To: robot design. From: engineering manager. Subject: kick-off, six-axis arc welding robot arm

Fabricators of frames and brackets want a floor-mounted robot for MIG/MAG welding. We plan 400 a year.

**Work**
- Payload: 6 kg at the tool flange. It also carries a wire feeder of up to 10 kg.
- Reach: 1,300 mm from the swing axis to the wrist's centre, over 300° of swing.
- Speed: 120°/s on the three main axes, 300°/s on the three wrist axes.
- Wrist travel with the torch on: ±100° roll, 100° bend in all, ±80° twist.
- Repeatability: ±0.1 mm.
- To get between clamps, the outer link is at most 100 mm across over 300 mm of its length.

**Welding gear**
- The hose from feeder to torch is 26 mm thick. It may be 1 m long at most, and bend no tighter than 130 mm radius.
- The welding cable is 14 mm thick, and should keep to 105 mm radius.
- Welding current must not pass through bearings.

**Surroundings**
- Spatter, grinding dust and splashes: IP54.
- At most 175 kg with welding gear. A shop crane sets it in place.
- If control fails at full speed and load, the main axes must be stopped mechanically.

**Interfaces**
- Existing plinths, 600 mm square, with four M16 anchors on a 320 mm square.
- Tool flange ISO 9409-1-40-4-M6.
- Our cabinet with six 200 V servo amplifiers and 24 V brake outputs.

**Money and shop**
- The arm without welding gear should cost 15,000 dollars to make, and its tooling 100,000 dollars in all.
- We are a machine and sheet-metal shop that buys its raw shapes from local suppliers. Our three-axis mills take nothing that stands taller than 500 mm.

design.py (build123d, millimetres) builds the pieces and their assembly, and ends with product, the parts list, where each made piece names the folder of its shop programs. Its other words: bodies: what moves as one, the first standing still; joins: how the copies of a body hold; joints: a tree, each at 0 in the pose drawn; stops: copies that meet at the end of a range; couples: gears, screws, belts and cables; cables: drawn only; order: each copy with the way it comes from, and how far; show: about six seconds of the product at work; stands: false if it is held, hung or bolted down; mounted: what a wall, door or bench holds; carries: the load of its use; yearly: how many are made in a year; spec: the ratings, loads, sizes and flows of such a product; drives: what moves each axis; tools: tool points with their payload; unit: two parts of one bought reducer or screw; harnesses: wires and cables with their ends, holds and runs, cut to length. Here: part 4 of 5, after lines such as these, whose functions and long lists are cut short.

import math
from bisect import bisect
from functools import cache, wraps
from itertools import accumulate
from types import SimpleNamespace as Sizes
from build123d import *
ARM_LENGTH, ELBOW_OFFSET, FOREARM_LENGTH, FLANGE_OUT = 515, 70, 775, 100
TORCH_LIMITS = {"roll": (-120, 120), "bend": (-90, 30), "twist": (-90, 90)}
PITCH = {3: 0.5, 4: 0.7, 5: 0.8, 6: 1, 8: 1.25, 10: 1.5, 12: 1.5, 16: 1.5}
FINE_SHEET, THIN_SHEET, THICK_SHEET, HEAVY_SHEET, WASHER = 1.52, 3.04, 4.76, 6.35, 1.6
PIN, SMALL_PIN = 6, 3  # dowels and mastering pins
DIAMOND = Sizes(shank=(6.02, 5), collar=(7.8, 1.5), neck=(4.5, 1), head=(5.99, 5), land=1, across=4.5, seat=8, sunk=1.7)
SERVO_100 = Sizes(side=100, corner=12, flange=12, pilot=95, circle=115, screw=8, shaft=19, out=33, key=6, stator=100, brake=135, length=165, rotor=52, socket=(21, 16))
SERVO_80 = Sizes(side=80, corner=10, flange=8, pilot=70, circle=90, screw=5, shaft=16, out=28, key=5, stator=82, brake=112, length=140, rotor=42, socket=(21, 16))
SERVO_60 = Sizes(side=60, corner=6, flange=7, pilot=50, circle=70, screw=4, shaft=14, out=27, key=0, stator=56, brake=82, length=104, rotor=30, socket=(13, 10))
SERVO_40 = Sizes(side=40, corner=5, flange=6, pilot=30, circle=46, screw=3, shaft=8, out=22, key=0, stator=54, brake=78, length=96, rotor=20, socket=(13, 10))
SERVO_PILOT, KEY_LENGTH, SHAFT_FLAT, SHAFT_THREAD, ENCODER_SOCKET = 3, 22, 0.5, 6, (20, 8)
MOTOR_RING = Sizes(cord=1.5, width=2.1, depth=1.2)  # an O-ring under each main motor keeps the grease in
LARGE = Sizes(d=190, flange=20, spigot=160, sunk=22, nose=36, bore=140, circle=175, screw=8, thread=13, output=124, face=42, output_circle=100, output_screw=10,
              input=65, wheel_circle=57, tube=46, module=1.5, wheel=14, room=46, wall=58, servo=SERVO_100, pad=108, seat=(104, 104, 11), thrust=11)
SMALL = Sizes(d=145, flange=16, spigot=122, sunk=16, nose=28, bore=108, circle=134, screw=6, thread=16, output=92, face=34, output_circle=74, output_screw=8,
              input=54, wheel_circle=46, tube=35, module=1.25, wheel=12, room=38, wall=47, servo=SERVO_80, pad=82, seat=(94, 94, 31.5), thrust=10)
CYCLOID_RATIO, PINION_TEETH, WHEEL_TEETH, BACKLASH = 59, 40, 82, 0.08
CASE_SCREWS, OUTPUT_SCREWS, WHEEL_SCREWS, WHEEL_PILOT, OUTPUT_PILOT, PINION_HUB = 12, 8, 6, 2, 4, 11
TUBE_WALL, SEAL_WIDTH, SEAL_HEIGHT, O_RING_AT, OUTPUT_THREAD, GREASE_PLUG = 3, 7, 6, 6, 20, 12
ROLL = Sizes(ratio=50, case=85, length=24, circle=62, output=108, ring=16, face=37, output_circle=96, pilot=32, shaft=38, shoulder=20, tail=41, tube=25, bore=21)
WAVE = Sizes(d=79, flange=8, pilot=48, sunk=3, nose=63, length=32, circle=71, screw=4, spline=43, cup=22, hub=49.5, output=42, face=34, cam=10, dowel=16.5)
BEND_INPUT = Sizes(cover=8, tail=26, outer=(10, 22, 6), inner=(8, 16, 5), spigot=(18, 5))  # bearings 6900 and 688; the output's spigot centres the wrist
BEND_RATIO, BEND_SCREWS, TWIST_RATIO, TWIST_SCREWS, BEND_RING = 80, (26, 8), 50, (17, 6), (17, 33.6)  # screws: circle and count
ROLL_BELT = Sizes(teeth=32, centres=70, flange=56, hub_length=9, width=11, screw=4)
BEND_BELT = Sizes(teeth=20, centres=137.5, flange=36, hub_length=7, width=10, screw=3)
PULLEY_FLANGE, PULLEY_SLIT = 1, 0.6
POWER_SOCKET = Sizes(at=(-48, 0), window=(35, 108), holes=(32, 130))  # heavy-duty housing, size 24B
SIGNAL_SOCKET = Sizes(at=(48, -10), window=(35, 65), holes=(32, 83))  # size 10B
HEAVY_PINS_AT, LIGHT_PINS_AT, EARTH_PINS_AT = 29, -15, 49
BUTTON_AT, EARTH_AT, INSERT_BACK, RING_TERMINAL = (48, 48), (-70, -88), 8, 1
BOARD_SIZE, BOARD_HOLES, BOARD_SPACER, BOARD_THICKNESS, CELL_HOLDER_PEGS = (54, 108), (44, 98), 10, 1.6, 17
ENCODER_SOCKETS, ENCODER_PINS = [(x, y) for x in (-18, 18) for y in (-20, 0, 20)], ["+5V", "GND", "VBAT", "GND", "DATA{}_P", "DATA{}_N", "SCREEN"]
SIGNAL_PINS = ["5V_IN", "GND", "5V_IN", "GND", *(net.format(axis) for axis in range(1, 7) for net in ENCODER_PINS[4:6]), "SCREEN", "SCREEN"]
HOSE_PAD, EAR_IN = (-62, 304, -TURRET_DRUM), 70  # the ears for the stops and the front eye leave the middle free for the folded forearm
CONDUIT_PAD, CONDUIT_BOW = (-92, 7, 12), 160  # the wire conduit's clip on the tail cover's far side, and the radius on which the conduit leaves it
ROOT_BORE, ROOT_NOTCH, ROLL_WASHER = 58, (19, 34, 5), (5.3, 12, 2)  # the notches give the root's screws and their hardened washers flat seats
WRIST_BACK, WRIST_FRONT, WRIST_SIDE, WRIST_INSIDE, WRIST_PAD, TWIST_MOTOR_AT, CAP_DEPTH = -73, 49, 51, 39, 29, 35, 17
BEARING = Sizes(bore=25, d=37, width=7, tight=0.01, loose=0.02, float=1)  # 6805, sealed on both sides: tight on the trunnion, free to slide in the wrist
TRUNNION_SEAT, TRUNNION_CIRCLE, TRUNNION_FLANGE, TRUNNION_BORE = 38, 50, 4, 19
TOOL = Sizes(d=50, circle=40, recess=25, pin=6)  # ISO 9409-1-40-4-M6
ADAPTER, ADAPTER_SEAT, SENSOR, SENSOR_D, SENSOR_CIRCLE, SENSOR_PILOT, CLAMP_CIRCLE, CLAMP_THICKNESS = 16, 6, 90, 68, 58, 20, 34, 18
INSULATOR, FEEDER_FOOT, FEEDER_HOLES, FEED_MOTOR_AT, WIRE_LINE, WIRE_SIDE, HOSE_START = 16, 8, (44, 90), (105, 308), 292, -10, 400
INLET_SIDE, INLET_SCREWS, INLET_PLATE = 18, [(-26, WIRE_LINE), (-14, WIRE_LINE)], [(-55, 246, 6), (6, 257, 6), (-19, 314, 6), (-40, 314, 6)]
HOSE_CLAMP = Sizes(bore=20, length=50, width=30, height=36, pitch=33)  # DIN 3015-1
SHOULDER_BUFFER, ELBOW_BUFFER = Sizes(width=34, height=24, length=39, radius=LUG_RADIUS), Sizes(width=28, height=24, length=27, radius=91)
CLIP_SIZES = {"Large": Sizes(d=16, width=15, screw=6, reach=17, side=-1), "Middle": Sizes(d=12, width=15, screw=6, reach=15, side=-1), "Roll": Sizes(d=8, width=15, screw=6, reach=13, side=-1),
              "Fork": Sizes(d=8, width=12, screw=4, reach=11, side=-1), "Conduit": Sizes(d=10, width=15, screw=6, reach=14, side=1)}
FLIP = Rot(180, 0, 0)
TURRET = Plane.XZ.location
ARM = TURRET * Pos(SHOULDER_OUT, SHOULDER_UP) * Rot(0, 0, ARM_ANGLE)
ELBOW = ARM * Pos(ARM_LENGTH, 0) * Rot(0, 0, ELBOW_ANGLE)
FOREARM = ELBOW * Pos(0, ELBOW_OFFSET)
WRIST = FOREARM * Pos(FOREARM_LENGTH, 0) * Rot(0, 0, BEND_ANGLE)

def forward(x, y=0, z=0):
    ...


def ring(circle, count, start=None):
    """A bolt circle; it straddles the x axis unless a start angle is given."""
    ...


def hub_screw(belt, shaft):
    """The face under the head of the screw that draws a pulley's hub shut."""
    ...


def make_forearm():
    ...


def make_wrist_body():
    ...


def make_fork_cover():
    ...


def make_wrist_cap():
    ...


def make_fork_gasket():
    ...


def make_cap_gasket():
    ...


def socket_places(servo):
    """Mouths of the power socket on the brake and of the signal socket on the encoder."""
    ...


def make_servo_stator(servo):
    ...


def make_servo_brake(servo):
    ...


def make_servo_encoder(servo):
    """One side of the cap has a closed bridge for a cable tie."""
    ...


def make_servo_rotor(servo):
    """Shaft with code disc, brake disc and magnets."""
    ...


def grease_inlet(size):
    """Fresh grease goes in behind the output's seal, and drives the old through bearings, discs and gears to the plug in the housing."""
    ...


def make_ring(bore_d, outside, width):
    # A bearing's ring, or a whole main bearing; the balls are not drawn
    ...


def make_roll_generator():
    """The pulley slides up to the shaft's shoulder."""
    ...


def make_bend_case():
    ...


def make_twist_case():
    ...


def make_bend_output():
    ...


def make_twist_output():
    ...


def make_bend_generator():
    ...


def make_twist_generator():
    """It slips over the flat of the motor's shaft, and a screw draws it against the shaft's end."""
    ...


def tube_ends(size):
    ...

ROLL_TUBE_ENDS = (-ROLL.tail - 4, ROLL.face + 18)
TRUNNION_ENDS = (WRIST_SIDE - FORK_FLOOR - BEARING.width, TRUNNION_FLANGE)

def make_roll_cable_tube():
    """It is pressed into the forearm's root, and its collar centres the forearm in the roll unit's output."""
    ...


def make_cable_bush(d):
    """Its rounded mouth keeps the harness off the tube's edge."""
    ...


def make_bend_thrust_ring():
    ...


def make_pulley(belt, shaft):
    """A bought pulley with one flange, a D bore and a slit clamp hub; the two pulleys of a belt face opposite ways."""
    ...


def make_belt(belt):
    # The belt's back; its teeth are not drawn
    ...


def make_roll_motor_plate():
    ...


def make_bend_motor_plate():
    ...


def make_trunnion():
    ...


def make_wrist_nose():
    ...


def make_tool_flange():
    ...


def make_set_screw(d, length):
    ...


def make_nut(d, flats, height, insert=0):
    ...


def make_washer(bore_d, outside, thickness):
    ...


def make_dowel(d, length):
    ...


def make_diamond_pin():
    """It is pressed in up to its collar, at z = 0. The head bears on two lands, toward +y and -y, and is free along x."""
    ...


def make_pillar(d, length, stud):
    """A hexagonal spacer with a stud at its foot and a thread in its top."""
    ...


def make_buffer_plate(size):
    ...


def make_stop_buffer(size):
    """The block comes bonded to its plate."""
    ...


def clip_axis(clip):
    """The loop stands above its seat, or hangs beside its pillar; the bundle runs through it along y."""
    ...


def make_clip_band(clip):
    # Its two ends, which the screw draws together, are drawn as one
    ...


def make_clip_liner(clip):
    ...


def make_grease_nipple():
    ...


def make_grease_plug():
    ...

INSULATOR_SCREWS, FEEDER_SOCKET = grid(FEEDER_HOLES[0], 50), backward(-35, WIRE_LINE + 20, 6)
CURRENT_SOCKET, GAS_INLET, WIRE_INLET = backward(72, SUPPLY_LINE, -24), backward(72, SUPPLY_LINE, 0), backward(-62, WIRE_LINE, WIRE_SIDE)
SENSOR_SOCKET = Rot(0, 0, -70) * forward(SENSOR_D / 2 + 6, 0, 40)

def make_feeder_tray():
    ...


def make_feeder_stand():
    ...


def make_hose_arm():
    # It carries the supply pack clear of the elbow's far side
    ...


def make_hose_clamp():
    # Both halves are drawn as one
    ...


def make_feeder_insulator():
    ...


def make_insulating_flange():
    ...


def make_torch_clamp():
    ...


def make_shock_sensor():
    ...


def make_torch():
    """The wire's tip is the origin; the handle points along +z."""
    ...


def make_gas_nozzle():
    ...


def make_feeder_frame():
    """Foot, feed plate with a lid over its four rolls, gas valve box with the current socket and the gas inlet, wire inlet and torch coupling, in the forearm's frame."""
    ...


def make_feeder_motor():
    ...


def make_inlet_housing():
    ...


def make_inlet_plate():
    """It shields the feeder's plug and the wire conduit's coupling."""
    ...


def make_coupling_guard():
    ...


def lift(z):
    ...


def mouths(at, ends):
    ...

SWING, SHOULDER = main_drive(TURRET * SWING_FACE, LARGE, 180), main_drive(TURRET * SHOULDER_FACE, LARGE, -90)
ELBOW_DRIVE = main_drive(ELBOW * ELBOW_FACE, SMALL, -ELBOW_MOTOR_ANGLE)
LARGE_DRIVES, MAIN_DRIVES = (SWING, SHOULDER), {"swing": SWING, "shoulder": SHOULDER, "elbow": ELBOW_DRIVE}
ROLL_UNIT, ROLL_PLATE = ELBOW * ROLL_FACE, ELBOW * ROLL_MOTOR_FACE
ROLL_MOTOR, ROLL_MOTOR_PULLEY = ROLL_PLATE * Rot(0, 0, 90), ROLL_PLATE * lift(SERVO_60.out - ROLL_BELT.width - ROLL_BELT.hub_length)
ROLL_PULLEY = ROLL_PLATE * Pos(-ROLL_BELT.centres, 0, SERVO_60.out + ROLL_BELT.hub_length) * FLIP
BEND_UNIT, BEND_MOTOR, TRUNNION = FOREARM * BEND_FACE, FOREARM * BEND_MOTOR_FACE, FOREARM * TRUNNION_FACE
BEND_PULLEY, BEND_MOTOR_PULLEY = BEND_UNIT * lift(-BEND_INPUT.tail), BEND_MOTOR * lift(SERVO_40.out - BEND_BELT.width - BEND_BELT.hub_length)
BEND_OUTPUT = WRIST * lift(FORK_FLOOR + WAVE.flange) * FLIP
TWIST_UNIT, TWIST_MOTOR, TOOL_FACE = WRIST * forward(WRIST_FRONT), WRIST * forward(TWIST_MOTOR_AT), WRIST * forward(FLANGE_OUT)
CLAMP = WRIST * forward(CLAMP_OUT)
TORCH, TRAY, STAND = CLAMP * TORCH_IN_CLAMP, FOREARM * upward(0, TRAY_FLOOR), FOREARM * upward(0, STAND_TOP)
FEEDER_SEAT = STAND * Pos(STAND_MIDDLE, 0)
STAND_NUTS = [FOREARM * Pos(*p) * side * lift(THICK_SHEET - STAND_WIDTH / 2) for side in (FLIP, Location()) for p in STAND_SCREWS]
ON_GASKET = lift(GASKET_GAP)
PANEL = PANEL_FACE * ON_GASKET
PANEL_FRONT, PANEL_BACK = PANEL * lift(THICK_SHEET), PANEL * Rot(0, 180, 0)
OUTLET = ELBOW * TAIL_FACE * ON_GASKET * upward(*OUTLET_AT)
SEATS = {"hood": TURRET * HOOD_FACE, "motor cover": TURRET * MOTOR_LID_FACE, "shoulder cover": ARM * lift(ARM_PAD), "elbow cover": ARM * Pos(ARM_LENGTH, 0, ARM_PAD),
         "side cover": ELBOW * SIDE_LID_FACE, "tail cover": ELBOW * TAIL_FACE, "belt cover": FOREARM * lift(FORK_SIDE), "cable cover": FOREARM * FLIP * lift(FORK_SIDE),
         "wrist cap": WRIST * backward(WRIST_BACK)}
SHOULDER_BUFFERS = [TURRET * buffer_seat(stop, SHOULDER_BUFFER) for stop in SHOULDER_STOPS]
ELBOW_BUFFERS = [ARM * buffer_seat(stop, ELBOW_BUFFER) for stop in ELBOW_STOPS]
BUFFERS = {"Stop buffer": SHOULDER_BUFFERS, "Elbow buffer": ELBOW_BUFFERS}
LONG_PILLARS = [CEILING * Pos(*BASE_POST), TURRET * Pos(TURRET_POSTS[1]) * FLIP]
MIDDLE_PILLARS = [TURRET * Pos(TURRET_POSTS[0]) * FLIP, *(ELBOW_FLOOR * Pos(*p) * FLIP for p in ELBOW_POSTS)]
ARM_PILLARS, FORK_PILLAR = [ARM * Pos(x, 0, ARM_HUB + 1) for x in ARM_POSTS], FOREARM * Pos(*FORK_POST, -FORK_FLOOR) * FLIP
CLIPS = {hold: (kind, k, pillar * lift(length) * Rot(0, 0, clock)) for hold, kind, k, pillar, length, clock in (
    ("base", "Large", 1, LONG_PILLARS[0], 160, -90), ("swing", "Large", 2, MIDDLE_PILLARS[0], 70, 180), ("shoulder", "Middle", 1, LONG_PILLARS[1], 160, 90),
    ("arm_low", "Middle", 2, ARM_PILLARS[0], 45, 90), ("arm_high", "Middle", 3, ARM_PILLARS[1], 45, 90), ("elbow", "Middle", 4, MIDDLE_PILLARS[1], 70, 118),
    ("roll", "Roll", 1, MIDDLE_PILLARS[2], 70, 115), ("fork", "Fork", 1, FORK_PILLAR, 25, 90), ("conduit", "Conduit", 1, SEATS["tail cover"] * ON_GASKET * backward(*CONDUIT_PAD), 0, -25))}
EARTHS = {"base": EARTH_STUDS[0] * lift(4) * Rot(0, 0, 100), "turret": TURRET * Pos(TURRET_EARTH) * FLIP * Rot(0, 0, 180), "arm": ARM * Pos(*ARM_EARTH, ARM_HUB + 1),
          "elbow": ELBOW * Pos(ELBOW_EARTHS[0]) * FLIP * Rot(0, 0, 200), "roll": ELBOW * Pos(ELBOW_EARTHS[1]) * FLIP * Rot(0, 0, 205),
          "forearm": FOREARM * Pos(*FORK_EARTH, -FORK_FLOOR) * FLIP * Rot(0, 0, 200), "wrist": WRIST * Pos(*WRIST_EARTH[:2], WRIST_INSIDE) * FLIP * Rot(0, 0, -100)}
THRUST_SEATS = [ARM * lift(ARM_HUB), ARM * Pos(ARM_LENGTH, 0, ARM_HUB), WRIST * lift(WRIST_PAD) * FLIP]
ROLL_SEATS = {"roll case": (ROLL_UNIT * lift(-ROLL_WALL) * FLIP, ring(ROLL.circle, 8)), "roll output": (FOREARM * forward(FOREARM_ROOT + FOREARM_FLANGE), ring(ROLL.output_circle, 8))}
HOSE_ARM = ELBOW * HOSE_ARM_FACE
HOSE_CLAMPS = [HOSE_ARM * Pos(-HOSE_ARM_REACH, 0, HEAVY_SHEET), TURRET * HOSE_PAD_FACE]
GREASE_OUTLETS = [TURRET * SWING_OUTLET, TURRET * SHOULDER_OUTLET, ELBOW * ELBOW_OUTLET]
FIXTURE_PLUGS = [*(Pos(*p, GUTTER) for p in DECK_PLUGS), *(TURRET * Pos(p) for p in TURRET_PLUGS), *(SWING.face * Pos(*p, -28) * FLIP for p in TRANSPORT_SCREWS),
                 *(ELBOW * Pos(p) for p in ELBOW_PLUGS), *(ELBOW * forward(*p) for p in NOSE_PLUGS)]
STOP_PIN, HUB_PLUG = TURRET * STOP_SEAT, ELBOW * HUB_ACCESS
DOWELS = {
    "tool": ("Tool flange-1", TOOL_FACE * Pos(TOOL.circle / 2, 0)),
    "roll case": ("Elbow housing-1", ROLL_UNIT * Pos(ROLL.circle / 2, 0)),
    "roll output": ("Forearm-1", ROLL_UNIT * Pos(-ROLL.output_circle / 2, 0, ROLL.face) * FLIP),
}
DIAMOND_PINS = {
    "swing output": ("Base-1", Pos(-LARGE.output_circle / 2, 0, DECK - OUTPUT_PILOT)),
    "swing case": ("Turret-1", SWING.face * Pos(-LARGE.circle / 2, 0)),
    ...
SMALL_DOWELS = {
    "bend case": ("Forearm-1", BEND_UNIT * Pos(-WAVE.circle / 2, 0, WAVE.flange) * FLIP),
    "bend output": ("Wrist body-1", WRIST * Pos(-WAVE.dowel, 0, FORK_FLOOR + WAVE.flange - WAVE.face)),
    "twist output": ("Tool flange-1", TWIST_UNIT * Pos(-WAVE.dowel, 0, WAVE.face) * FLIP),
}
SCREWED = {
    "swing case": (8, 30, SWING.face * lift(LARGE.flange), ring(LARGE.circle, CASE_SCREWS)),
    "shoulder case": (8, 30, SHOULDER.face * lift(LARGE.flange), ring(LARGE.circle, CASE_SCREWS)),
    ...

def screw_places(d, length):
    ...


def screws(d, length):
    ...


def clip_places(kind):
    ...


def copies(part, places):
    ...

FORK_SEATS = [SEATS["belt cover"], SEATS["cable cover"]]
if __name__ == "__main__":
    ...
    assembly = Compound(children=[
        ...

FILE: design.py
        ROLL_UNIT * make_roll_generator(),  # Roll wave generator-1
        ROLL_UNIT * make_roll_cable_tube(),  # Roll cable tube-1
        *copies(make_washer(*ROLL_WASHER), [seat * Pos(*p) for seat, points in ROLL_SEATS.values() for p in points]),  # Roll washer
        ROLL_PULLEY * make_pulley(ROLL_BELT, ROLL.shaft),  # Roll pulley-1
        ROLL_MOTOR_PULLEY * make_pulley(ROLL_BELT, SERVO_60.shaft),  # Roll motor pulley-1
        ROLL_MOTOR_PULLEY * lift(ROLL_BELT.hub_length + ROLL_BELT.width / 2) * make_belt(ROLL_BELT),  # Roll belt-1
        ROLL_PLATE * make_roll_motor_plate(),  # Roll motor plate-1
        ROLL_MOTOR * make_servo_stator(SERVO_60),  # Servo 60 stator-1
        ROLL_MOTOR * make_servo_brake(SERVO_60),  # Servo 60 brake-1
        ROLL_MOTOR * make_servo_encoder(SERVO_60),  # Servo 60 encoder-1
        ROLL_PLATE * make_servo_rotor(SERVO_60),  # Servo 60 rotor-1
        FOREARM * make_forearm(),  # Forearm-1
        *copies(make_fork_gasket(), FORK_SEATS),  # Fork gasket
        *copies(make_fork_cover(), [at * ON_GASKET for at in FORK_SEATS]),  # Fork cover
        BEND_UNIT * make_bend_case(),  # Bend unit case-1
        BEND_OUTPUT * make_bend_output(),  # Bend flexspline-1
        BEND_UNIT * FLIP * make_ring(*BEND_INPUT.outer),  # Bend outer bearing-1
        BEND_OUTPUT * lift(WAVE.cup + 1) * make_ring(*BEND_INPUT.inner),  # Bend inner bearing-1
        BEND_UNIT * make_bend_generator(),  # Bend wave generator-1
        *copies(make_pulley(BEND_BELT, SERVO_40.shaft), [BEND_PULLEY, BEND_MOTOR_PULLEY]),  # Bend pulley
        BEND_MOTOR_PULLEY * lift(BEND_BELT.hub_length + BEND_BELT.width / 2) * make_belt(BEND_BELT),  # Bend belt-1
        BEND_MOTOR * make_bend_motor_plate(),  # Bend motor plate-1
        *copies(make_servo_stator(SERVO_40), [BEND_MOTOR, TWIST_MOTOR]),  # Servo 40 stator
        *copies(make_servo_brake(SERVO_40), [BEND_MOTOR, TWIST_MOTOR]),  # Servo 40 brake
        *copies(make_servo_encoder(SERVO_40), [BEND_MOTOR, TWIST_MOTOR]),  # Servo 40 encoder
        *copies(make_servo_rotor(SERVO_40), [BEND_MOTOR, TWIST_MOTOR]),  # Servo 40 rotor
        TRUNNION * make_trunnion(),  # Trunnion-1
        WRIST * lift(-WRIST_SIDE) * make_ring(BEARING.bore, 28.8, BEARING.width),  # Bearing inner ring-1
        WRIST * lift(-WRIST_SIDE) * make_ring(29, BEARING.d, BEARING.width),  # Bearing outer ring-1
        WRIST * make_wrist_body(),  # Wrist body-1
        THRUST_SEATS[2] * make_bend_thrust_ring(),  # Bend thrust ring-1
        SEATS["wrist cap"] * make_cap_gasket(),  # Cap gasket-1
        SEATS["wrist cap"] * ON_GASKET * make_wrist_cap(),  # Wrist cap-1
        TWIST_UNIT * make_twist_case(),  # Twist unit case-1
        TWIST_UNIT * make_twist_output(),  # Twist flexspline-1
        TWIST_UNIT * make_twist_generator(),  # Twist wave generator-1
        TWIST_UNIT * make_wrist_nose(),  # Wrist nose-1
        TWIST_UNIT * make_tool_flange(),  # Tool flange-1
        *copies(make_dowel(PIN, 12), [at * lift(-6) for _, at in DOWELS.values()]),  # Dowel
        *copies(make_diamond_pin(), [at * lift(-DIAMOND.sunk) for _, at in DIAMOND_PINS.values()]),  # Diamond pin
        *copies(make_dowel(SMALL_PIN, 8), [at * lift(-4) for _, at in SMALL_DOWELS.values()]),  # Small dowel
        TWIST_UNIT * Pos(-WAVE.circle / 2, 0, -4) * make_dowel(SMALL_PIN, 16),  # Nose dowel-1
        TOOL_FACE * make_insulating_flange(),  # Insulating flange-1
        *copies(make_washer(6.4, 12, WASHER), [TOOL_FACE * Pos(*p, ADAPTER_SEAT) for p in ring(TOOL.circle, 4)]),  # Washer
        TOOL_FACE * lift(ADAPTER) * make_shock_sensor(),  # Shock sensor-1
        CLAMP * make_torch_clamp(),  # Torch clamp-1
        TORCH * make_torch(),  # Torch-1
        TORCH * make_gas_nozzle(),  # Gas nozzle-1
        TRAY * make_feeder_tray(),  # Feeder tray-1
        STAND * FLIP * make_feeder_stand(),  # Feeder stand-1
        *copies(make_nut(8, 13, 6.8, 2.4), STAND_NUTS),  # Lock nut
        FEEDER_SEAT * make_feeder_insulator(),  # Feeder insulator-1
        FOREARM * make_feeder_frame(),  # Feeder frame-1
        FOREARM * Pos(*FEED_MOTOR_AT) * make_feeder_motor(),  # Feeder motor-1
        FOREARM * make_inlet_housing(),  # Feeder inlet housing-1
        FOREARM * lift(INLET_SIDE) * make_inlet_plate(),  # Inlet plate-1
        FOREARM * make_coupling_guard(),  # Feeder coupling guard-1
        HOSE_ARM * make_hose_arm(),  # Hose arm-1
        *copies(make_hose_clamp(), HOSE_CLAMPS),  # Hose clamp
        *copies(make_stop_buffer(SHOULDER_BUFFER), SHOULDER_BUFFERS),  # Stop buffer
        *copies(make_buffer_plate(SHOULDER_BUFFER), SHOULDER_BUFFERS),  # Stop buffer plate
        *copies(make_stop_buffer(ELBOW_BUFFER), ELBOW_BUFFERS),  # Elbow buffer
        *copies(make_buffer_plate(ELBOW_BUFFER), ELBOW_BUFFERS),  # Elbow buffer plate
        *copies(make_grease_nipple(), [d.face * grease_inlet(d.size) for d in MAIN_DRIVES.values()]),  # Grease nipple
        *copies(make_grease_plug(), GREASE_OUTLETS),  # Grease plug
        *copies(make_cable_bush(LARGE.tube - 2 * TUBE_WALL), [at for d in LARGE_DRIVES for at in mouths(d.face, tube_ends(LARGE))]),  # Large cable bush
        *copies(make_cable_bush(SMALL.tube - 2 * TUBE_WALL), mouths(ELBOW_DRIVE.face, tube_ends(SMALL))),  # Small cable bush
        *copies(make_cable_bush(ROLL.bore), mouths(ROLL_UNIT, ROLL_TUBE_ENDS)),  # Roll cable bush
        *copies(make_cable_bush(TRUNNION_BORE), mouths(TRUNNION, TRUNNION_ENDS)),  # Bend cable bush
        *copies(make_pillar(6, 160, 8), LONG_PILLARS),  # Tie pillar 160
        *copies(make_pillar(6, 70, 8), MIDDLE_PILLARS),  # Tie pillar 70
        *copies(make_pillar(6, 45, 8), ARM_PILLARS),  # Tie pillar 45
        FORK_PILLAR * make_pillar(4, 25, 6),  # Tie pillar 25-1
        *copies(make_clip_band(CLIP_SIZES["Large"]), clip_places("Large")),  # Large clip band
        *copies(make_clip_liner(CLIP_SIZES["Large"]), clip_places("Large")),  # Large clip liner
        *copies(make_clip_band(CLIP_SIZES["Middle"]), clip_places("Middle")),  # Middle clip band
        *copies(make_clip_liner(CLIP_SIZES["Middle"]), clip_places("Middle")),  # Middle clip liner
        *copies(make_clip_band(CLIP_SIZES["Roll"]), clip_places("Roll")),  # Roll clip band
        *copies(make_clip_liner(CLIP_SIZES["Roll"]), clip_places("Roll")),  # Roll clip liner
        *copies(make_clip_band(CLIP_SIZES["Fork"]), clip_places("Fork")),  # Fork clip band
        *copies(make_clip_liner(CLIP_SIZES["Fork"]), clip_places("Fork")),  # Fork clip liner
        *copies(make_clip_band(CLIP_SIZES["Conduit"]), clip_places("Conduit")),  # Conduit clip band
        *copies(make_clip_liner(CLIP_SIZES["Conduit"]), clip_places("Conduit")),  # Conduit clip liner
        *copies(make_set_screw(8, 10), FIXTURE_PLUGS),  # Set screw M8x10
        HUB_PLUG * make_set_screw(10, 10),  # Set screw M10x10-1
        *copies(make_set_screw(5, 6), [d.set_screw for d in MAIN_DRIVES.values()]),  # Set screw M5x6
        *screws(3, 6),  # Screw M3x6
        *screws(3, 10),  # Screw M3x10
        *screws(3, 12),  # Screw M3x12
        *screws(4, 8),  # Screw M4x8
        *screws(4, 10),  # Screw M4x10
        *screws(4, 12),  # Screw M4x12
        *screws(4, 14),  # Screw M4x14
        *screws(4, 16),  # Screw M4x16
        *screws(4, 20),  # Screw M4x20
        *screws(4, 45),  # Screw M4x45
        *screws(5, 10),  # Screw M5x10
        *screws(5, 12),  # Screw M5x12
        *screws(5, 16),  # Screw M5x16
        *screws(5, 20),  # Screw M5x20
        *screws(5, 25),  # Screw M5x25
        *screws(6, 8),  # Screw M6x8
        *screws(6, 12),  # Screw M6x12
        *screws(6, 16),  # Screw M6x16
        *screws(6, 20),  # Screw M6x20
        *screws(6, 30),  # Screw M6x30
        *screws(6, 35),  # Screw M6x35
        *screws(6, 45),  # Screw M6x45
        *screws(8, 20),  # Screw M8x20
        *screws(8, 30),  # Screw M8x30
        *screws(8, 35),  # Screw M8x35
        *screws(10, 30),  # Screw M10x30
        *screws(10, 35),  # Screw M10x35
    ])


# ---------------------------------------------------------------- product

def spot(at, *point):
    return [round(v, 3) for v in (at * Pos(*point or (0, 0, 0))).position]


def way(at, *direction):
    return [round(v, 6) for v in ((at * Pos(*direction or (0, 0, 1))).position - at.position).normalized()]


def screw_names(*joints):
    return [f"Screw M{d}x{length}-{k}" for joint in joints for d, length, *_ in [SCREWED[joint]]
            for k, (owner, _) in enumerate(screw_places(d, length), 1) if owner == joint]


def numbered(name, *numbers):
    return [f"{name}-{k}" for k in numbers]


def dowel_names(*joints):
    return [f"{name}-{k}" for name, table in (("Dowel", DOWELS), ("Diamond pin", DIAMOND_PINS), ("Small dowel", SMALL_DOWELS)) for k, joint in enumerate(table, 1) if joint in joints]


def first(*names):
    return [f"{name}-1" for name in names]


def made(material, finish, *names):
    return {name: {"folder": name.lower().replace(" ", "_"), "material": material, "finish": finish} for name in names}


def bought(name, material, finish, grams, threads=()):
    return {"bought": name, "material": material, "finish": finish, "grams": grams, "threads": list(threads)}


def threads(d, start, end, points=((0, 0),), male=False, pitch=None, at=Location()):
    return [{"male": male, "d": d, "pitch": pitch or PITCH[d], "from": spot(at, *p, start), "to": spot(at, *p, end)} for p in points]


def stud(d, length, pitch=None):
    return threads(d, 0, -length, male=True, pitch=pitch)


def servo_pieces(servo, rating, grams):
    name = f"AC servo motor 200 V {rating}, {servo.side} mm flange, with 24 V brake and 17-bit absolute encoder"
    parts = (("stator", "steel", "black paint"), ("rotor", "steel", "steel"), ("brake", "steel", "dark grey paint"), ("encoder", "PA6-GF30", "black plastic"))
    tapped_parts = {"rotor": threads(3, servo.out, servo.out - SHAFT_THREAD)} if servo is SERVO_40 else {}
    return {f"Servo {servo.side} {part}": bought(name, material, finish, g, tapped_parts.get(part, ())) for (part, material, finish), g in zip(parts, grams)}


def reducer_pieces(kind, size, rating, grams):
    name, end = f"hollow cycloidal reducer {size.d} mm, {CYCLOID_RATIO}:1, {rating}, with main bearings and seals", -size.sunk - 2 - WHEEL_PILOT
    return {f"{kind} reducer case": bought(name, "steel", "blackened steel", grams[0], threads(6, 0, -5, at=grease_inlet(size))),
            f"{kind} reducer output": bought(name, "steel", "steel", grams[1], threads(size.output_screw, size.face, size.face - OUTPUT_THREAD, ring(size.output_circle, OUTPUT_SCREWS))),
            f"{kind} reducer input": bought(name, "steel", "steel", grams[2], threads(4, end, end + 12, ring(size.wheel_circle, WHEEL_SCREWS))),
            f"{kind} main bearing": bought(name, "steel", "chrome", grams[3]),
            f"{kind} output seal": bought(name, "rubber FKM", "#5a3a28 plastic", 25),
            f"{kind} tube seal": bought(name, "rubber FKM", "#5a3a28 plastic", 10),
            f"{kind} O ring": {"bought": f"ORING {size.spigot - 3}x2"},
            f"{kind} motor O ring": {"bought": f"ORING {size.servo.pilot}x{MOTOR_RING.cord}"},
            f"{kind} key": bought(f"parallel key DIN 6885 A {size.servo.key}x{size.servo.key}x{KEY_LENGTH}", "steel C45", "steel", 5)}


def wave_pieces(axis, ratio, screws, rating, grams):
    name = f"light high-torque strain wave reducer unit, size 17, {WAVE.d} mm, {ratio}:1, {rating}, with crossed roller bearing and seals"
    parts = (("unit case", "blackened steel"), ("flexspline", "steel"), ("wave generator", "steel"), ("outer bearing", "chrome"), ("inner bearing", "chrome"))
    tapped_parts = {"flexspline": threads(4, WAVE.face, WAVE.face - 8, ring(*screws))}
    return {f"{axis} {part}": bought(name, "steel", finish, g, tapped_parts.get(part, ())) for (part, finish), g in zip(parts, grams)}


def pulley_piece(belt, shaft, grams):
    return bought(f"timing pulley HTD {belt.teeth}-5M-09 with flange and clamp hub, D bore {shaft}", "aluminium 7075-T6", "aluminium", grams,
                  threads(belt.screw, -belt.screw - PULLEY_SLIT / 2, -4 * belt.screw, at=hub_screw(belt, shaft)))


def buffer_pieces(kind, size, grams):
    name = f"impact buffer {size.width} x {size.height} x {size.length}, polyurethane 60 Shore D on a steel plate, for one M6 screw"
    return {kind: bought(name, "TPU", "black plastic", grams[0]), f"{kind} plate": bought(name, "steel", "zinc steel", grams[1])}


def clip_pieces(kind, grams):
    clip = CLIP_SIZES[kind]
    name = f"rubber-lined cable clamp DIN 3016-1, {clip.d} x {clip.width}, for M{clip.screw}"
    return {f"{kind} clip band": bought(name, "steel", "zinc steel", grams), f"{kind} clip liner": bought(name, "rubber EPDM", "black rubber", clip.d / 10)}


def clip_parts(hold):
    kind, k, _ = CLIPS[hold]
    return [f"{kind} clip liner-{k}", f"{kind} clip band-{k}"]


def clip_names(*holds):
    return [name for hold in holds for name in clip_parts(hold) + screw_names(f"{hold} clip")]


def buffer_names(kind):
    return [*numbered(kind, 1, 2), *numbered(f"{kind} plate", 1, 2), *screw_names(*numbered(kind, 1, 2))]


def servo_copies(servo, k, parts=("stator", "brake", "encoder")):
    return [f"Servo {servo.side} {part}-{k}" for part in parts]


def housed(axis, kind, k):
    """What stands still in a main axis' housing."""
    return [*(f"{kind} {part}-{k}" for part in ("reducer case", "output seal", "O ring", "motor O ring", "cable tube")), *numbered(f"{kind} main bearing", 2 * k - 1, 2 * k),
            *numbered(f"{kind} cable bush", 2 * k - 1, 2 * k), *servo_copies(MAIN_DRIVES[axis].size.servo, k), *screw_names(f"{axis} case", f"{axis} motor"), *dowel_names(f"{axis} case")]


def hinge(name, on, moves, at, limits=None, drawn=0):
    joint = {"name": name, "type": "hinge", "on": on, "moves": moves, "at": spot(at), "axis": way(at)}
    return joint | {key: [limit - drawn for limit in ends] for key, ends in (("range", limits), ("range_with_torch", TORCH_LIMITS.get(name))) if ends}


def put(names, at=None, travel=40):
    step = {"put": [names] if isinstance(names, str) else names}
    return step | {"from": way(at), "travel": travel} if at is not None else step


def group(name, *steps):
    return {"group": name, "steps": list(steps)}


def screw_in(joint):
    _, length, at, _ = SCREWED[joint]
    return put(screw_names(joint), at, length + 2)


def dowel_in(joint):
    return put(dowel_names(joint), (DOWELS | DIAMOND_PINS | SMALL_DOWELS)[joint][1], 10)


def plugs_in(*numbers):
    return [put(f"Set screw M8x10-{k}", FIXTURE_PLUGS[k - 1], 25) for k in numbers]


def buffers_on(kind):
    return [step for k, at in enumerate(BUFFERS[kind], 1) for step in (put([f"{kind}-{k}", f"{kind} plate-{k}"], at, 20), screw_in(f"{kind}-{k}"))]


def clips_on(*holds):
    return [step for hold in holds for step in (put(clip_parts(hold), CLIPS[hold][2], 20), screw_in(f"{hold} clip"))]


def bushed(tube, kind, k, at):
    return [put(tube), put(f"{kind} cable bush-{2 * k - 1}", at, 15), put(f"{kind} cable bush-{2 * k}", at * FLIP, 15)]


def whole_servo(servo, k):
    return servo_copies(servo, k, ("stator", "rotor", "brake", "encoder"))


def fit_reducer(axis, kind, k, n):
    drive = MAIN_DRIVES[axis]
    unit = [f"{kind} {part}-{k}" for part in ("reducer case", "reducer output", "reducer input", "output seal", "tube seal")] + numbered(f"{kind} main bearing", 2 * k - 1, 2 * k)
    return [group(f"{axis} tube", *bushed(f"{kind} cable tube-{k}", kind, k, drive.face)), put(f"@{axis} tube", drive.face, 120),
            put(f"Grease plug-{n}", GREASE_OUTLETS[n - 1], 15), dowel_in(f"{axis} case"),
            group(f"{axis} reducer", put(unit), put(f"Grease nipple-{n}", drive.face * grease_inlet(drive.size), 10), put(f"{kind} O ring-{k}", drive.back),
                  put(f"{kind} wheel-{k}", drive.back), screw_in(f"{axis} wheel")),
            put(f"@{axis} reducer", drive.face, 130), screw_in(f"{axis} case")]


def fit_motor(axis, kind, k, n):
    drive = MAIN_DRIVES[axis]
    return [group(f"{axis} motor", put(whole_servo(drive.size.servo, k)), put(f"{kind} motor O ring-{k}", drive.face), put(f"{kind} key-{k}", drive.set_screw),
                  put(f"{kind} pinion-{k}", drive.face), put(f"Set screw M5x6-{n}", drive.set_screw)),
            put(f"@{axis} motor", drive.back, 260), screw_in(f"{axis} motor")]


def close(seat, cover_name, gasket_name):
    return [put(gasket_name, SEATS[seat], 140), put(cover_name, SEATS[seat], 140), screw_in(seat)]


RED, DARK = "#b3261a paint", "#2e2b2a paint"
MAIN_AXES = [("swing", "Large", 1, 1), ("shoulder", "Large", 2, 2), ("elbow", "Small", 1, 3)]
HOUSINGS = {"swing": "turret", "shoulder": "turret", "elbow": "elbow housing"}
ROLL_NAME = f"hollow strain wave reducer unit {ROLL.output} mm, {ROLL.ratio}:1, with crossed roller bearing and seals"
FEEDER_NAME = "four-roll wire feeder 24 V 65 W with gas valve and torch coupling"
TORCH_NAME, SOCKET_NAME = "straight MIG robot torch 350 A, air cooled", "heavy-duty bulkhead socket size 10B, 42 crimp contacts 250 V 10 A"
POWER_NAME = "heavy-duty modular bulkhead connector size 24B, male: 6 crimp pins 690 V 40 A, 40 crimp pins 500 V 16 A, 2 leading earth pins"

# Electrics. The controller's cabinet is left out; its two cables end at the sockets on the base.
#   200 V three-phase from six servo amplifiers (283 V bus, 400 V when braking), by the power socket; all motor plugs are rated 600 V:
#     axes 1 and 2: 7 A (21 A peak) on the 40 A pins, AWG14 and Mega-Fit (23 A); axis 3: 3.6 A (11 A) on 16 A pins, AWG16 and Mega-Fit;
#     axis 4: 1.5 A (4.5 A), axes 5 and 6: 1.1 A (3.3 A), on 16 A pins, AWG22 and Micro-Fit (5 A)
#   24 V for the brakes from the amplifiers' brake outputs, 0.8 to 0.3 A each: pins 13 to 24
#   24 V 3 A for the feeder's motor, 24 V 0.3 A for its gas valve, and the shock sensor's break contact: pins 25 to 32, by the outlet on the elbow and the feeder lead
#   5 V 0.45 A for the six encoders and their RS-485 pairs, by the signal socket and the encoder board, whose 3.6 V cell keeps the turn counts.
#     Each screen runs from its encoder's frame pin to the board, and from there to the panel by the four spacers, and on to the controller.
#   Earth: the power socket's two leading pins. One goes to the stud in the base; the other feeds a ring on every further link and each motor, 0.04 ohm to the wrist.
#   The brake release button goes to the controller by the signal socket. The pendant's stop button and the shock sensor open the cabinet's two contactors, and the brakes close.
#   The forearm is wired on the bench, and plugs in behind the tail cover. Each run is clamped with its joint at mid-range.
MOTORS = [(SERVO_100, 1, SWING.motor, 14, 7, 0.8), (SERVO_100, 2, SHOULDER.motor, 14, 7, 0.8), (SERVO_80, 1, ELBOW_DRIVE.motor, 16, 3.6, 0.4),
          (SERVO_60, 1, ROLL_MOTOR, 22, 1.5, 0.35), (SERVO_40, 1, BEND_MOTOR, 22, 1.1, 0.3), (SERVO_40, 2, TWIST_MOTOR, 22, 1.1, 0.3)]
FEED_MOTOR_NETS, SENSOR_NETS = [("FEED_P", "red", 1.5), ("FEED_N", "black", 1.5)], [("SHOCK_A", "orange", 0.02), ("SHOCK_B", "violet", 0.02)]
FEEDER_NETS = [*FEED_MOTOR_NETS, ("GAS_P", "yellow", 0.3), ("GAS_N", "grey", 0.3), *SENSOR_NETS, *FEED_MOTOR_NETS]  # two 2 A contacts share each of the motor's poles


def plug(copy, kind, at):
    return {"on": copy, "by": kind, "at": spot(at), "out": way(at), "row": way(at, 1, 0, 0)}


def socket_end(name, socket, y, pins, amps):
    at = PANEL_FRONT * Pos(*socket.at) * Pos(0, y, -INSERT_BACK) * FLIP * Rot(0, 0, 90)
    return plug(f"{name} housing-1", f"heavy-duty {pins}", at) | {"drawn": f"{name} insert-1", "amps": amps}


def earth_ring(copy, d, link):
    return plug(copy, f"ring M{d}", EARTHS[link] * forward(0)) | {"row": way(EARTHS[link])}


def splice(body, link, at, along):
    return {"by": "splice", "body": body, "at": spot(link, *at), "along": way(link, *along)}


def wrist_plugs(other, side):
    """One half of each plug pair between the arm's harness and the forearm's."""
    return {name: {"by": kind, "body": "elbow housing", "at": spot(ELBOW, -112, 76, z), "out": way(ELBOW, 0, side, 0), "row": way(ELBOW), "mates": f"{other}.{name}"}
            for name, kind, z in (("wrist_power", "Micro-Fit 2x5", -20), ("wrist_signal", "Micro-Fit 2x7", 4))}

def motor_ends(*axes):
    ends = {}
    for axis in axes:
        servo, k, at, gauge, *_ = MOTORS[axis - 1]
        kind, amps = ("Mega-Fit 2x3", 23) if gauge <= 16 else ("Micro-Fit 2x3", 5)
        ends[f"motor{axis}"] = plug(f"Servo {servo.side} brake-{k}", kind, at * socket_places(servo)[0]) | {"amps": amps, "keyed": "numbered sleeves"}
        ends[f"encoder{axis}"] = plug(f"Servo {servo.side} encoder-{k}", "JST PA 7", at * socket_places(servo)[1]) | {"keyed": "numbered sleeves"}
    return ends


def tie(bridge, link, at, along):
    return {"tie": bridge, "at": spot(link, *at), "along": way(link, *along)}


def clipped(*holds):
    axes = {hold: at * clip_axis(CLIP_SIZES[kind]) for hold, (kind, _, at) in CLIPS.items()}
    return {hold: {"by": clip_parts(hold)[0], "at": spot(axes[hold]), "along": way(axes[hold])} for hold in holds}


def led(link, *points):
    return [spot(link, *p) for p in points]


def braided(*via):
    return {"via": list(via), "cover": "braid"}


def pins(end, *numbers):
    return [f"{end}.{k}" for k in numbers]


def socket_pins(axis):
    """U, V, W and the brake's pair, as in the next two."""
    end, last = ("heavy", 3 * axis) if axis < 3 else ("power", 3 * axis - 6)
    return pins(end, last - 2, last - 1, last) + pins("power", 11 + 2 * axis, 12 + 2 * axis)


def wrist_pins(axis):
    return pins("wrist_power", *(5 * (axis - 5) + k for k in range(1, 6)))


def motor_pins(axis):
    return pins(f"motor{axis}", 1, 2, 3, 5, 6)


def motor_wires(axis, starts, ends):
    *_, gauge, amps, brake_amps = MOTORS[axis - 1]
    cores = [(f"U{axis}", gauge, "red", amps), (f"V{axis}", gauge, "white", amps), (f"W{axis}", gauge, "black", amps),
             (f"BRAKE{axis}_P", max(gauge, 16), "yellow", brake_amps), (f"BRAKE{axis}_N", max(gauge, 16), "blue", brake_amps)]
    return [[net, start, end, f"AWG{size} PTFE flex 600 V {colour}", load] for start, end, (net, size, colour, load) in zip(starts(axis), ends(axis), cores)]


def earth_wires(start, gauge, *ends):
    return [["PE", start, end, f"AWG{gauge} PTFE flex 600 V green-yellow"] for end in ends]


def encoder_cable(axis, start, end):
    offsets = [len(ENCODER_PINS) * (name == "wrist_signal" and axis == 6) for name in (start, end)]
    cores = [[net.format(axis), *(str(pin + offset) for offset in offsets), colour, 0.07 * (net != "SCREEN")]
             for pin, (net, colour) in enumerate(zip(ENCODER_PINS, ("red", "black", "orange", "brown", "blue", "violet", "grey")), 1)]
    return {"kind": "7x0.08 screened FEP torsion robot cable: three twisted pairs and the screen's drain wire", "d": 3.4, "from": start, "to": end, "cores": cores}


ARM_HARNESS = {
    "name": "Arm", "after": "Panel gasket-1",
    "ends": {
        "heavy": socket_end("Power socket", POWER_SOCKET, HEAVY_PINS_AT, 6, 40),
        "power": socket_end("Power socket", POWER_SOCKET, LIGHT_PINS_AT, 40, 16),
        **{name: plug("Power socket insert-1", "ferrule", PANEL_FRONT * Pos(*POWER_SOCKET.at) * Pos(0, y, -INSERT_BACK) * FLIP)
           for name, y in (("upper_pe", EARTH_PINS_AT), ("lower_pe", -EARTH_PINS_AT))},
        "base_earth": earth_ring("Earth stud-1", 6, "base"),
        "turret_earth": earth_ring("Turret-1", 6, "turret"),
        "arm_earth": earth_ring("Lower arm-1", 6, "arm"),
        "elbow_earth": earth_ring("Elbow housing-1", 6, "elbow"),
        "turret_splice": splice("turret", TURRET, (20, 478, 20), (0.3, 0, 1)),
        "elbow_splice": splice("elbow housing", ELBOW, (-70, 62, 12), (-0.4, 0.4, 1)),
        **{f"board{axis}": {"board": "Encoder board-1", "ref": f"J{axis + 1}", "keyed": "numbered sleeves"} for axis in range(1, 7)},
        **motor_ends(1, 2, 3),
        **{name: end | {"after": screw_names("roll plate")[-1]} for name, end in motor_ends(4).items()},
        **wrist_plugs("Forearm", -1),
        "outlet": plug("Feeder outlet-1", "M12 8", OUTLET * lift(-18) * FLIP) | {"fitted_in_place": True},
    },
    "holds": clipped("base", "swing", "shoulder", "arm_low", "arm_high", "elbow"),
    "runs": [
        braided("heavy", 205, [-160, 45, 85], "base"),
        braided("power", 190, [-150, 35, 60], "base"),
        ["lower_pe", 180, "base"],
        ["upper_pe", 210, [-165, 40, 100], "base"],
        ["base_earth", 190, [-90, 25, 150], [-120, 15, 75], "base"],
        *([f"board{axis}", 180, "base"] for axis in range(1, 7)),
        braided("base", 460, *led(TURRET, (-20, 66, 0), (0, 180, 0), (0, 315, 0)), "swing"),
        ["swing", 155, *led(TURRET, (-2, 478, -30), (-10, 450, -48), (-14, 424, -22)), "motor1"],
        ["swing", 186, *led(TURRET, (-6, 490, -12), (-18, 490, 22), (-14, 460, 22)), "encoder1"],
        ["swing", 150, *led(TURRET, (6, 470, -45), (14, 432, -82)), "motor2"],
        ["swing", 190, *led(TURRET, (2, 474, -45), (6, 440, -85), (24, 424, -120)), "encoder2"],
        ["swing", 55, "turret_splice"],
        ["swing", 185, *led(TURRET, (10, 425, -18), (32, 432, -14), (48, 470, -2), (78, 495, 12)), "turret_earth"],
        braided("swing", 170, *led(TURRET, (18, 472, -45), (38, 458, -90)), "shoulder"),
        braided("shoulder", 465, *led(TURRET, (138, 453, -108)), *led(ARM, (0, 0, 15), (0, 0, 142), (45, 5, 185)), "arm_low"),
        ["arm_low", 105, *led(ARM, (150, 0, 168), (152, -30, 150)), "arm_earth"],
        braided("arm_low", 280, "arm_high"),
        braided("arm_high", 360, *led(ARM, (ARM_LENGTH - 45, 5, 185)), *led(ELBOW, (0, 0, 140), (-2, 0, 70), (-1, 0, 38), (2, 10, -5)), "elbow"),
        braided("elbow", 205, *led(ELBOW, (-52, 56, -26), (-42, 74, -31), (-14, 68, -32), (0, 40, -32), (6, 12, -44)), "motor3"),
        ["elbow", 275, *led(ELBOW, (-56, 60, -24), (-42, 84, -30), (-10, 76, -32), (8, 40, -33), (20, 2, -58), (0, -13, -83)), "encoder3"],
        braided("elbow", 185, *led(ELBOW, (-80, 38, -12), (-135, 36, -9)), "outlet"),
        ["elbow", 60, "elbow_splice"],
        ["elbow", 150, *led(ELBOW, (-18, 26, -14), (-32, 32, 4), (-64, 42, 12), (-80, 54, 30)), "elbow_earth"],
        ["elbow", 100, *led(ELBOW, (-90, 46, -20)), "wrist_power"],
        ["elbow", 105, *led(ELBOW, (-90, 42, -4)), "wrist_signal"],
        ["elbow", 145, *led(ELBOW, (-66, 80, -28), (-66, 124, -45)), "motor4"],
        ["elbow", 180, *led(ELBOW, (-76, 80, -26), (-86, 130, -42)), "encoder4"],
    ],
    "wires": [
        *(wire for axis in range(1, 7) for wire in motor_wires(axis, socket_pins, motor_pins if axis < 5 else wrist_pins)),
        *earth_wires("upper_pe.1", 12, "base_earth.1"),
        *earth_wires("turret_splice.1", 14, "lower_pe.1", "turret_earth.1", "motor1.4", "motor2.4", "arm_earth.1", "elbow_splice.1"),
        *earth_wires("elbow_splice.1", 14, "elbow_earth.1", "motor3.4"),
        *earth_wires("elbow_splice.1", 22, "motor4.4"),
        *([net, f"power.{24 + pin}", f"outlet.{pin}", f"AWG24 PTFE flex 600 V {colour}", amps] for pin, (net, colour, amps) in enumerate(FEEDER_NETS, 1)),
    ],
    "cables": [encoder_cable(axis, f"board{axis}", f"encoder{axis}" if axis < 5 else "wrist_signal") for axis in range(1, 7)],
}
FOREARM_HARNESS = {
    "name": "Forearm", "after": screw_names("bend plate")[-1],
    "ends": {
        **wrist_plugs("Arm", 1),
        **motor_ends(5, 6),
        "roll_earth": earth_ring("Elbow housing-1", 6, "roll"),
        "forearm_earth": earth_ring("Forearm-1", 4, "forearm"),
        "wrist_earth": earth_ring("Wrist body-1", 4, "wrist"),
        "fork_splice": splice("forearm", FOREARM, (659, -24, -88), (-1, 0, 0)),
        "stripped": {"by": "strip", "body": "wrist", "at": spot(WRIST, -78, 20, -6), "along": way(WRIST, 0.4, 0.7, 0.6)},
    },
    "holds": {
        **clipped("roll", "fork"),
        "wrist": tie("Servo 40 encoder-2", WRIST, (TWIST_MOTOR_AT + 6 - SERVO_40.length, 0, -25.7), (1, 0, 0)),
    },
    "runs": [
        ["wrist_power", 90, *led(ELBOW, (-92, 106, -10)), "roll"],
        ["wrist_signal", 85, *led(ELBOW, (-92, 106, 3)), "roll"],
        ["roll_earth", 95, *led(ELBOW, (-100, 114, 24), (-78, 105, 10)), "roll"],
        braided("roll", 776, *led(FOREARM, (12, 0, 0), (125, 0, 0), (340, -12, -5), (545, 8, -20), (592, 13, -48), (625, 13, -72), (652, 11, -81)), "fork"),
        braided("fork", 261, *led(FOREARM, (705, -8, -76), (683, -28, -76), (630, -18, -72), (592, -10, -48), (586, -4, -8)), "motor5"),
        ["fork", 246, *led(FOREARM, (707, -9, -78), (683, -31, -78), (630, -14, -76), (594, -4, -58), (594, 0, -28)), "encoder5"],
        ["fork", 85, *led(FOREARM, (701, -8, -84), (683, -24, -88)), "fork_splice"],
        ["fork", 85, *led(FOREARM, (643, 0, -74)), "forearm_earth"],
        braided("fork", 199, *led(FOREARM, (715, 8, -88), (745, 3, -91), (768, 0, -80)), *led(WRIST, (2, 0, -58), (-4, 0, -38), (-25, 0, -26)), "wrist"),
        ["wrist", 130, *led(WRIST, (-78, 6, -12), (-72, 22, 14), (-48, 31, 17)), "motor6"],
        ["wrist", 43.5, "stripped"],
        ["stripped", 42, *led(WRIST, (-64, 34, 0)), "encoder6"],
        ["wrist", 100, *led(WRIST, (-78, 4, -12), (-76, 18, 20)), "wrist_earth"],
    ],
    "wires": [
        *(wire for axis in (5, 6) for wire in motor_wires(axis, wrist_pins, motor_pins)),
        *earth_wires("fork_splice.1", 14, "roll_earth.1", "forearm_earth.1"),
        *earth_wires("fork_splice.1", 16, "wrist_earth.1"),
        *earth_wires("fork_splice.1", 22, "motor5.4", "motor6.4"),
        # In the wrist the encoder cable's jacket ends behind the motor, and its cores and drain wire turn into the plug
        *([net, f"stripped.{pin}", f"encoder6.{pin}", f"AWG28 PTFE {colour}", amps] for net, pin, _, colour, amps in encoder_cable(6, "stripped", "encoder6")["cores"]),
    ],
    "cables": [encoder_cable(5, "wrist_signal", "encoder5"), encoder_cable(6, "wrist_signal", "stripped")],
}
PANEL_HARNESS = {
    "name": "Panel", "after": "Screw M3x6-4",
    "ends": {"signal": socket_end("Socket", SIGNAL_SOCKET, 0, 42, 10), "board": {"board": "Encoder board-1", "ref": "J1"},
             "button": plug("Brake release button-1", "solder", PANEL_FRONT * Pos(*BUTTON_AT, -20) * FLIP) | {"pitch": 4}},
    "runs": [{"via": ["signal", 110, *led(PANEL, (42, -20, -38), (15, -38, -48)), "board"], "cover": "twisted"}, ["signal", 100, *led(PANEL, (50, 18, -42)), "button"]],
    "wires": [*([net, f"signal.{pin}", f"board.{pin}", "AWG26 PTFE " + {"5V_IN": "red", "GND": "black", "SCREEN": "grey"}.get(net, ("violet", "blue")[pin % 2]), 0.25 if pin < 5 else 0.02]
                for pin, net in enumerate(SIGNAL_PINS, 1)),
              ["RELEASE_A", "signal.19", "button.1", "AWG24 PTFE yellow", 0.02], ["RELEASE_B", "signal.20", "button.2", "AWG24 PTFE white", 0.02]],
}
# Welding cable and gas hose in one sleeve. It is clamped on elbow and turret, hangs in a loop between them, and goes on to the welding source.
SUPPLY_END = TURRET * Pos(HOSE_PAD) * forward(-60, 0, -HOSE_CLAMP.height / 2)
SUPPLY_PACK = {
    "name": "Supply pack",
    "ends": {"current": plug("Feeder frame-1", "screw", FOREARM * CURRENT_SOCKET * lift(-10)), "gas": plug("Feeder frame-1", "fitting", FOREARM * GAS_INLET),
             "source": {"by": "open", "body": "turret", "at": spot(SUPPLY_END), "out": way(SUPPLY_END)}},
    "holds": {link: {"by": f"Hose clamp-{k}", "at": spot(at, 0, 0, HOSE_CLAMP.height / 2), "along": way(at, 0, 1, 0)} for k, (link, at) in enumerate(zip(("elbow", "turret"), HOSE_CLAMPS), 1)},
    "runs": [["current", 335, *led(FOREARM, (-10, 200, -30), (-70, 192, -70), (-115, 155, -145)), "elbow"],
             ["gas", 345, *led(FOREARM, (-10, 200, -12), (-80, 192, -60), (-122, 155, -140)), "elbow"],
             {"via": ["elbow", 1100, *led(TURRET, (285, 750, -185), (285, 500, -190), (280, 350, -190), (205, 270, -180), (70, 285, -165)), "turret"], "cover": "sleeve"},
             {"via": ["turret", 60, "source"], "cover": "sleeve"}],
    "cables": [{"kind": "1x50 flex welding robot cable", "d": 14, "from": "source", "to": "current"}, {"kind": "PU robot hose 6x4 black", "d": 6, "from": "source", "to": "gas"}],
}
# A 1.2 mm steel wire takes a set under a radius of 120, so its conduit keeps out of that loop. It arches from the feeder to a clip on the tail cover,
# all on one link, and from there hangs free to the wire drum in the cell.
CONDUIT_END = CLIPS["conduit"][2] * clip_axis(CLIP_SIZES["Conduit"]) * Pos(0, -CONDUIT_BOW) * Rot(-60, 0, 0) * Pos(0, CONDUIT_BOW)
WIRE_CONDUIT = {
    "name": "Wire conduit", "after": screw_names("pinch")[0],
    "ends": {"inlet": plug("Feeder frame-1", "fitting", FOREARM * WIRE_INLET), "drum": {"by": "open", "body": "elbow housing", "at": spot(CONDUIT_END), "out": way(CONDUIT_END)}},
    "holds": clipped("conduit"),
    "runs": [["inlet", 457, *led(FOREARM, (-165, 262, -20), (-218, 170, -55), (-205, 65, -108)), "conduit", 168, "drum"]],
    "cables": [{"kind": "wire conduit robot hose 10x4 black", "d": 10, "from": "drum", "to": "inlet"}],
}
FEEDER_LEAD = {
    "name": "Feeder lead",
    "ends": {"elbow": plug("Feeder outlet-1", "M12 8", OUTLET * lift(14)),
             "feeder": plug("Feeder inlet housing-1", "M12 8", FOREARM * FEEDER_SOCKET * lift(8))},
    "runs": [["elbow", 245, *led(FOREARM, (-160, 170, 0), (-150, 240, 2), (-122, 295, 5)), "feeder"]],
    "cables": [{"kind": "8x0.25 robot cable", "d": 6, "from": "elbow", "to": "feeder", "cores": [[net, str(pin), str(pin), colour, amps] for pin, (net, colour, amps) in enumerate(FEEDER_NETS, 1)]}],
}
SENSOR_LEAD = {
    "name": "Sensor lead",
    "ends": {"sensor": plug("Shock sensor-1", "M8 4", TOOL_FACE * lift(ADAPTER) * SENSOR_SOCKET), "torch": plug("Torch-1", "lead", TORCH * Rot(0, 0, -90) * forward(17, 0, 245)) | {"pitch": 1.5}},
    "runs": [["sensor", 100, "torch"]],
    "cables": [{"kind": "2x0.25 robot cable", "d": 4, "from": "sensor", "to": "torch", "cores": [[net, str(pin), str(pin), colour, amps] for pin, (net, colour, amps) in enumerate(SENSOR_NETS, 1)]}],
}

product = {
    "name": "Six-axis arc welding robot",
    "yearly": 400,
    "pieces": {
        **made("ductile iron", DARK, "Base", "Turret"),
        **made("aluminium A356", DARK, "Hood", "Motor cover"),
        **made("aluminium A356", RED, "Lower arm", "Shoulder cover", "Elbow cover", "Elbow housing", "Side cover", "Tail cover", "Forearm", "Fork cover", "Wrist body", "Wrist cap"),
        **made("rubber NBR", "black rubber", *(f"{name} gasket" for name in ("Bottom", "Panel", "Hood", "Motor", "Shoulder", "Elbow", "Side", "Tail", "Fork", "Cap"))),
        **made("case-hardening steel 16MnCr5", "steel", "Large wheel", "Small wheel", "Large pinion", "Small pinion"),
        **made("steel C45", "blackened steel", "Large cable tube", "Small cable tube", "Roll cable tube", "Trunnion", "Tool flange", "Swing stop pin",
               "Shoulder thrust ring", "Elbow thrust ring", "Bend thrust ring"),
        **made("aluminium 6061-T6", "aluminium", "Torch clamp"),
        **made("aluminium 6061-T6", DARK, "Wrist nose"),
        **made("mild steel S235", "zinc steel", "Connector panel", "Bottom plate", "Roll motor plate", "Bend motor plate", "Feeder tray", "Hose arm"),
        **made("mild steel S235", "#c2452a paint", "Feeder stand", "Inlet plate"),
        **made("phenolic laminate", "#4a3226 plastic", "Feeder insulator", "Insulating flange"),
        **made("FR4", "green plastic", "Encoder board"),
        **servo_pieces(SERVO_100, "1.2 kW 3.8 Nm", (3200, 1150, 950, 250)),
        **servo_pieces(SERVO_80, "600 W 1.9 Nm", (1600, 620, 560, 150)),
        **servo_pieces(SERVO_60, "200 W 0.64 Nm", (660, 260, 300, 80)),
        **servo_pieces(SERVO_40, "100 W 0.32 Nm", (350, 120, 150, 40)),
        **reducer_pieces("Large", LARGE, "410 Nm", (3100, 5200, 600, 300)),
        **reducer_pieces("Small", SMALL, "170 Nm", (1400, 2200, 350, 170)),
        "Roll unit case": bought(ROLL_NAME, "steel", "blackened steel", 560, threads(5, 0, 12, ring(ROLL.circle, 8))),
        "Roll flexspline": bought(ROLL_NAME, "steel", RED, 800, threads(5, ROLL.face - 3, ROLL.face - 17, ring(ROLL.output_circle, 8))),
        "Roll wave generator": bought(ROLL_NAME, "steel", "steel", 330),
        **wave_pieces("Bend", BEND_RATIO, BEND_SCREWS, "29 Nm, 56 Nm peak, input shaft on two ball bearings", (340, 150, 105, 9, 4)),
        **wave_pieces("Twist", TWIST_RATIO, TWIST_SCREWS, "21 Nm, 44 Nm peak", (300, 150, 85)),
        "Roll pulley": pulley_piece(ROLL_BELT, ROLL.shaft, 55),
        "Roll motor pulley": pulley_piece(ROLL_BELT, SERVO_60.shaft, 72),
        "Bend pulley": pulley_piece(BEND_BELT, SERVO_40.shaft, 24),
        "Roll belt": bought("toothed belt HTD 300-5M-09", "rubber CR", "black rubber", 11),
        "Bend belt": bought("toothed belt HTD 375-5M-09", "rubber CR", "black rubber", 14),
        "Bearing inner ring": {"bought": "BEARING 6805"},
        "Bearing outer ring": {"bought": "BEARING 6805"},
        "Power socket housing": bought(POWER_NAME, "aluminium A380", "grey paint", 160),
        "Power socket insert": bought(POWER_NAME, "PC", "light grey plastic", 190),
        "Socket housing": bought(SOCKET_NAME, "aluminium A380", "grey paint", 110),
        "Socket insert": bought(SOCKET_NAME, "PC", "light grey plastic", 70),
        "Brake release button": bought("sealed push button M12, 24 V 2 A, normally open", "PA6", "yellow plastic", 10, stud(12, 8, 0.75)),
        "Button nut": bought("thin panel nut M12x0.75", "brass C360", "nickel", 1.4, threads(12, 0, 3, pitch=0.75)),
        "Earth stud": bought("earth stud M6 with collar", "brass C360", "brass", 8, stud(6, 8) + threads(6, 4, 14, male=True)),
        "Feeder outlet": bought("M12 bulkhead feed-through, 8 poles, M16x1.5, pluggable on both sides", "brass C360", "nickel", 20, stud(16, 7)),
        "Eye bolt": bought("swivel lifting eye bolt M8, grade 10, 300 kg in any direction", "steel", "zinc steel", 70, stud(8, 13)),
        **buffer_pieces("Stop buffer", SHOULDER_BUFFER, (31, 18)),
        **buffer_pieces("Elbow buffer", ELBOW_BUFFER, (17, 15)),
        **{name: entry for kind, grams in zip(CLIP_SIZES, (9, 8, 6, 4, 7)) for name, entry in clip_pieces(kind, grams).items()},
        "Grease nipple": bought("flush grease nipple DIN 3405 A M6", "steel", "zinc steel", 2, stud(6, 4)),
        "Grease plug": bought("taper plug DIN 909 M12x1.5", "steel", "blackened steel", 12, stud(GREASE_PLUG, 9)),
        "Drain plug": bought("breather drain plug M16x1.5, IP66", "brass C360", "nickel", 19, stud(16, 6)),
        "V ring seal": bought("V-ring seal VL 250", "rubber FKM", "black rubber", 35),
        **{f"{kind} cable bush": bought(f"push-in conduit end bush for a {d} mm bore", "PA6", "white plastic", grams)
           for kind, d, grams in (("Large", LARGE.tube - 2 * TUBE_WALL, 3), ("Small", SMALL.tube - 2 * TUBE_WALL, 2.2), ("Roll", ROLL.bore, 1.7), ("Bend", TRUNNION_BORE, 1.4))},
        "Hose clamp": bought(f"pipe clamp DIN 3015-1 for {HOSE_CLAMP.bore} mm, two halves with cover plate", "PA6", "black plastic", 65),
        "Board spacer": bought("hexagon spacer M3 x 10, male and female", "brass C360", "nickel", 2, stud(3, 3) + threads(3, BOARD_SPACER, BOARD_SPACER - 6)),
        **{f"Tie pillar {length}": bought(f"hexagon spacer M6 x {length}, male and female", "steel", "zinc steel", round(0.66 * length), stud(6, 8) + threads(6, length, length - 12)) for length in (160, 70, 45)},
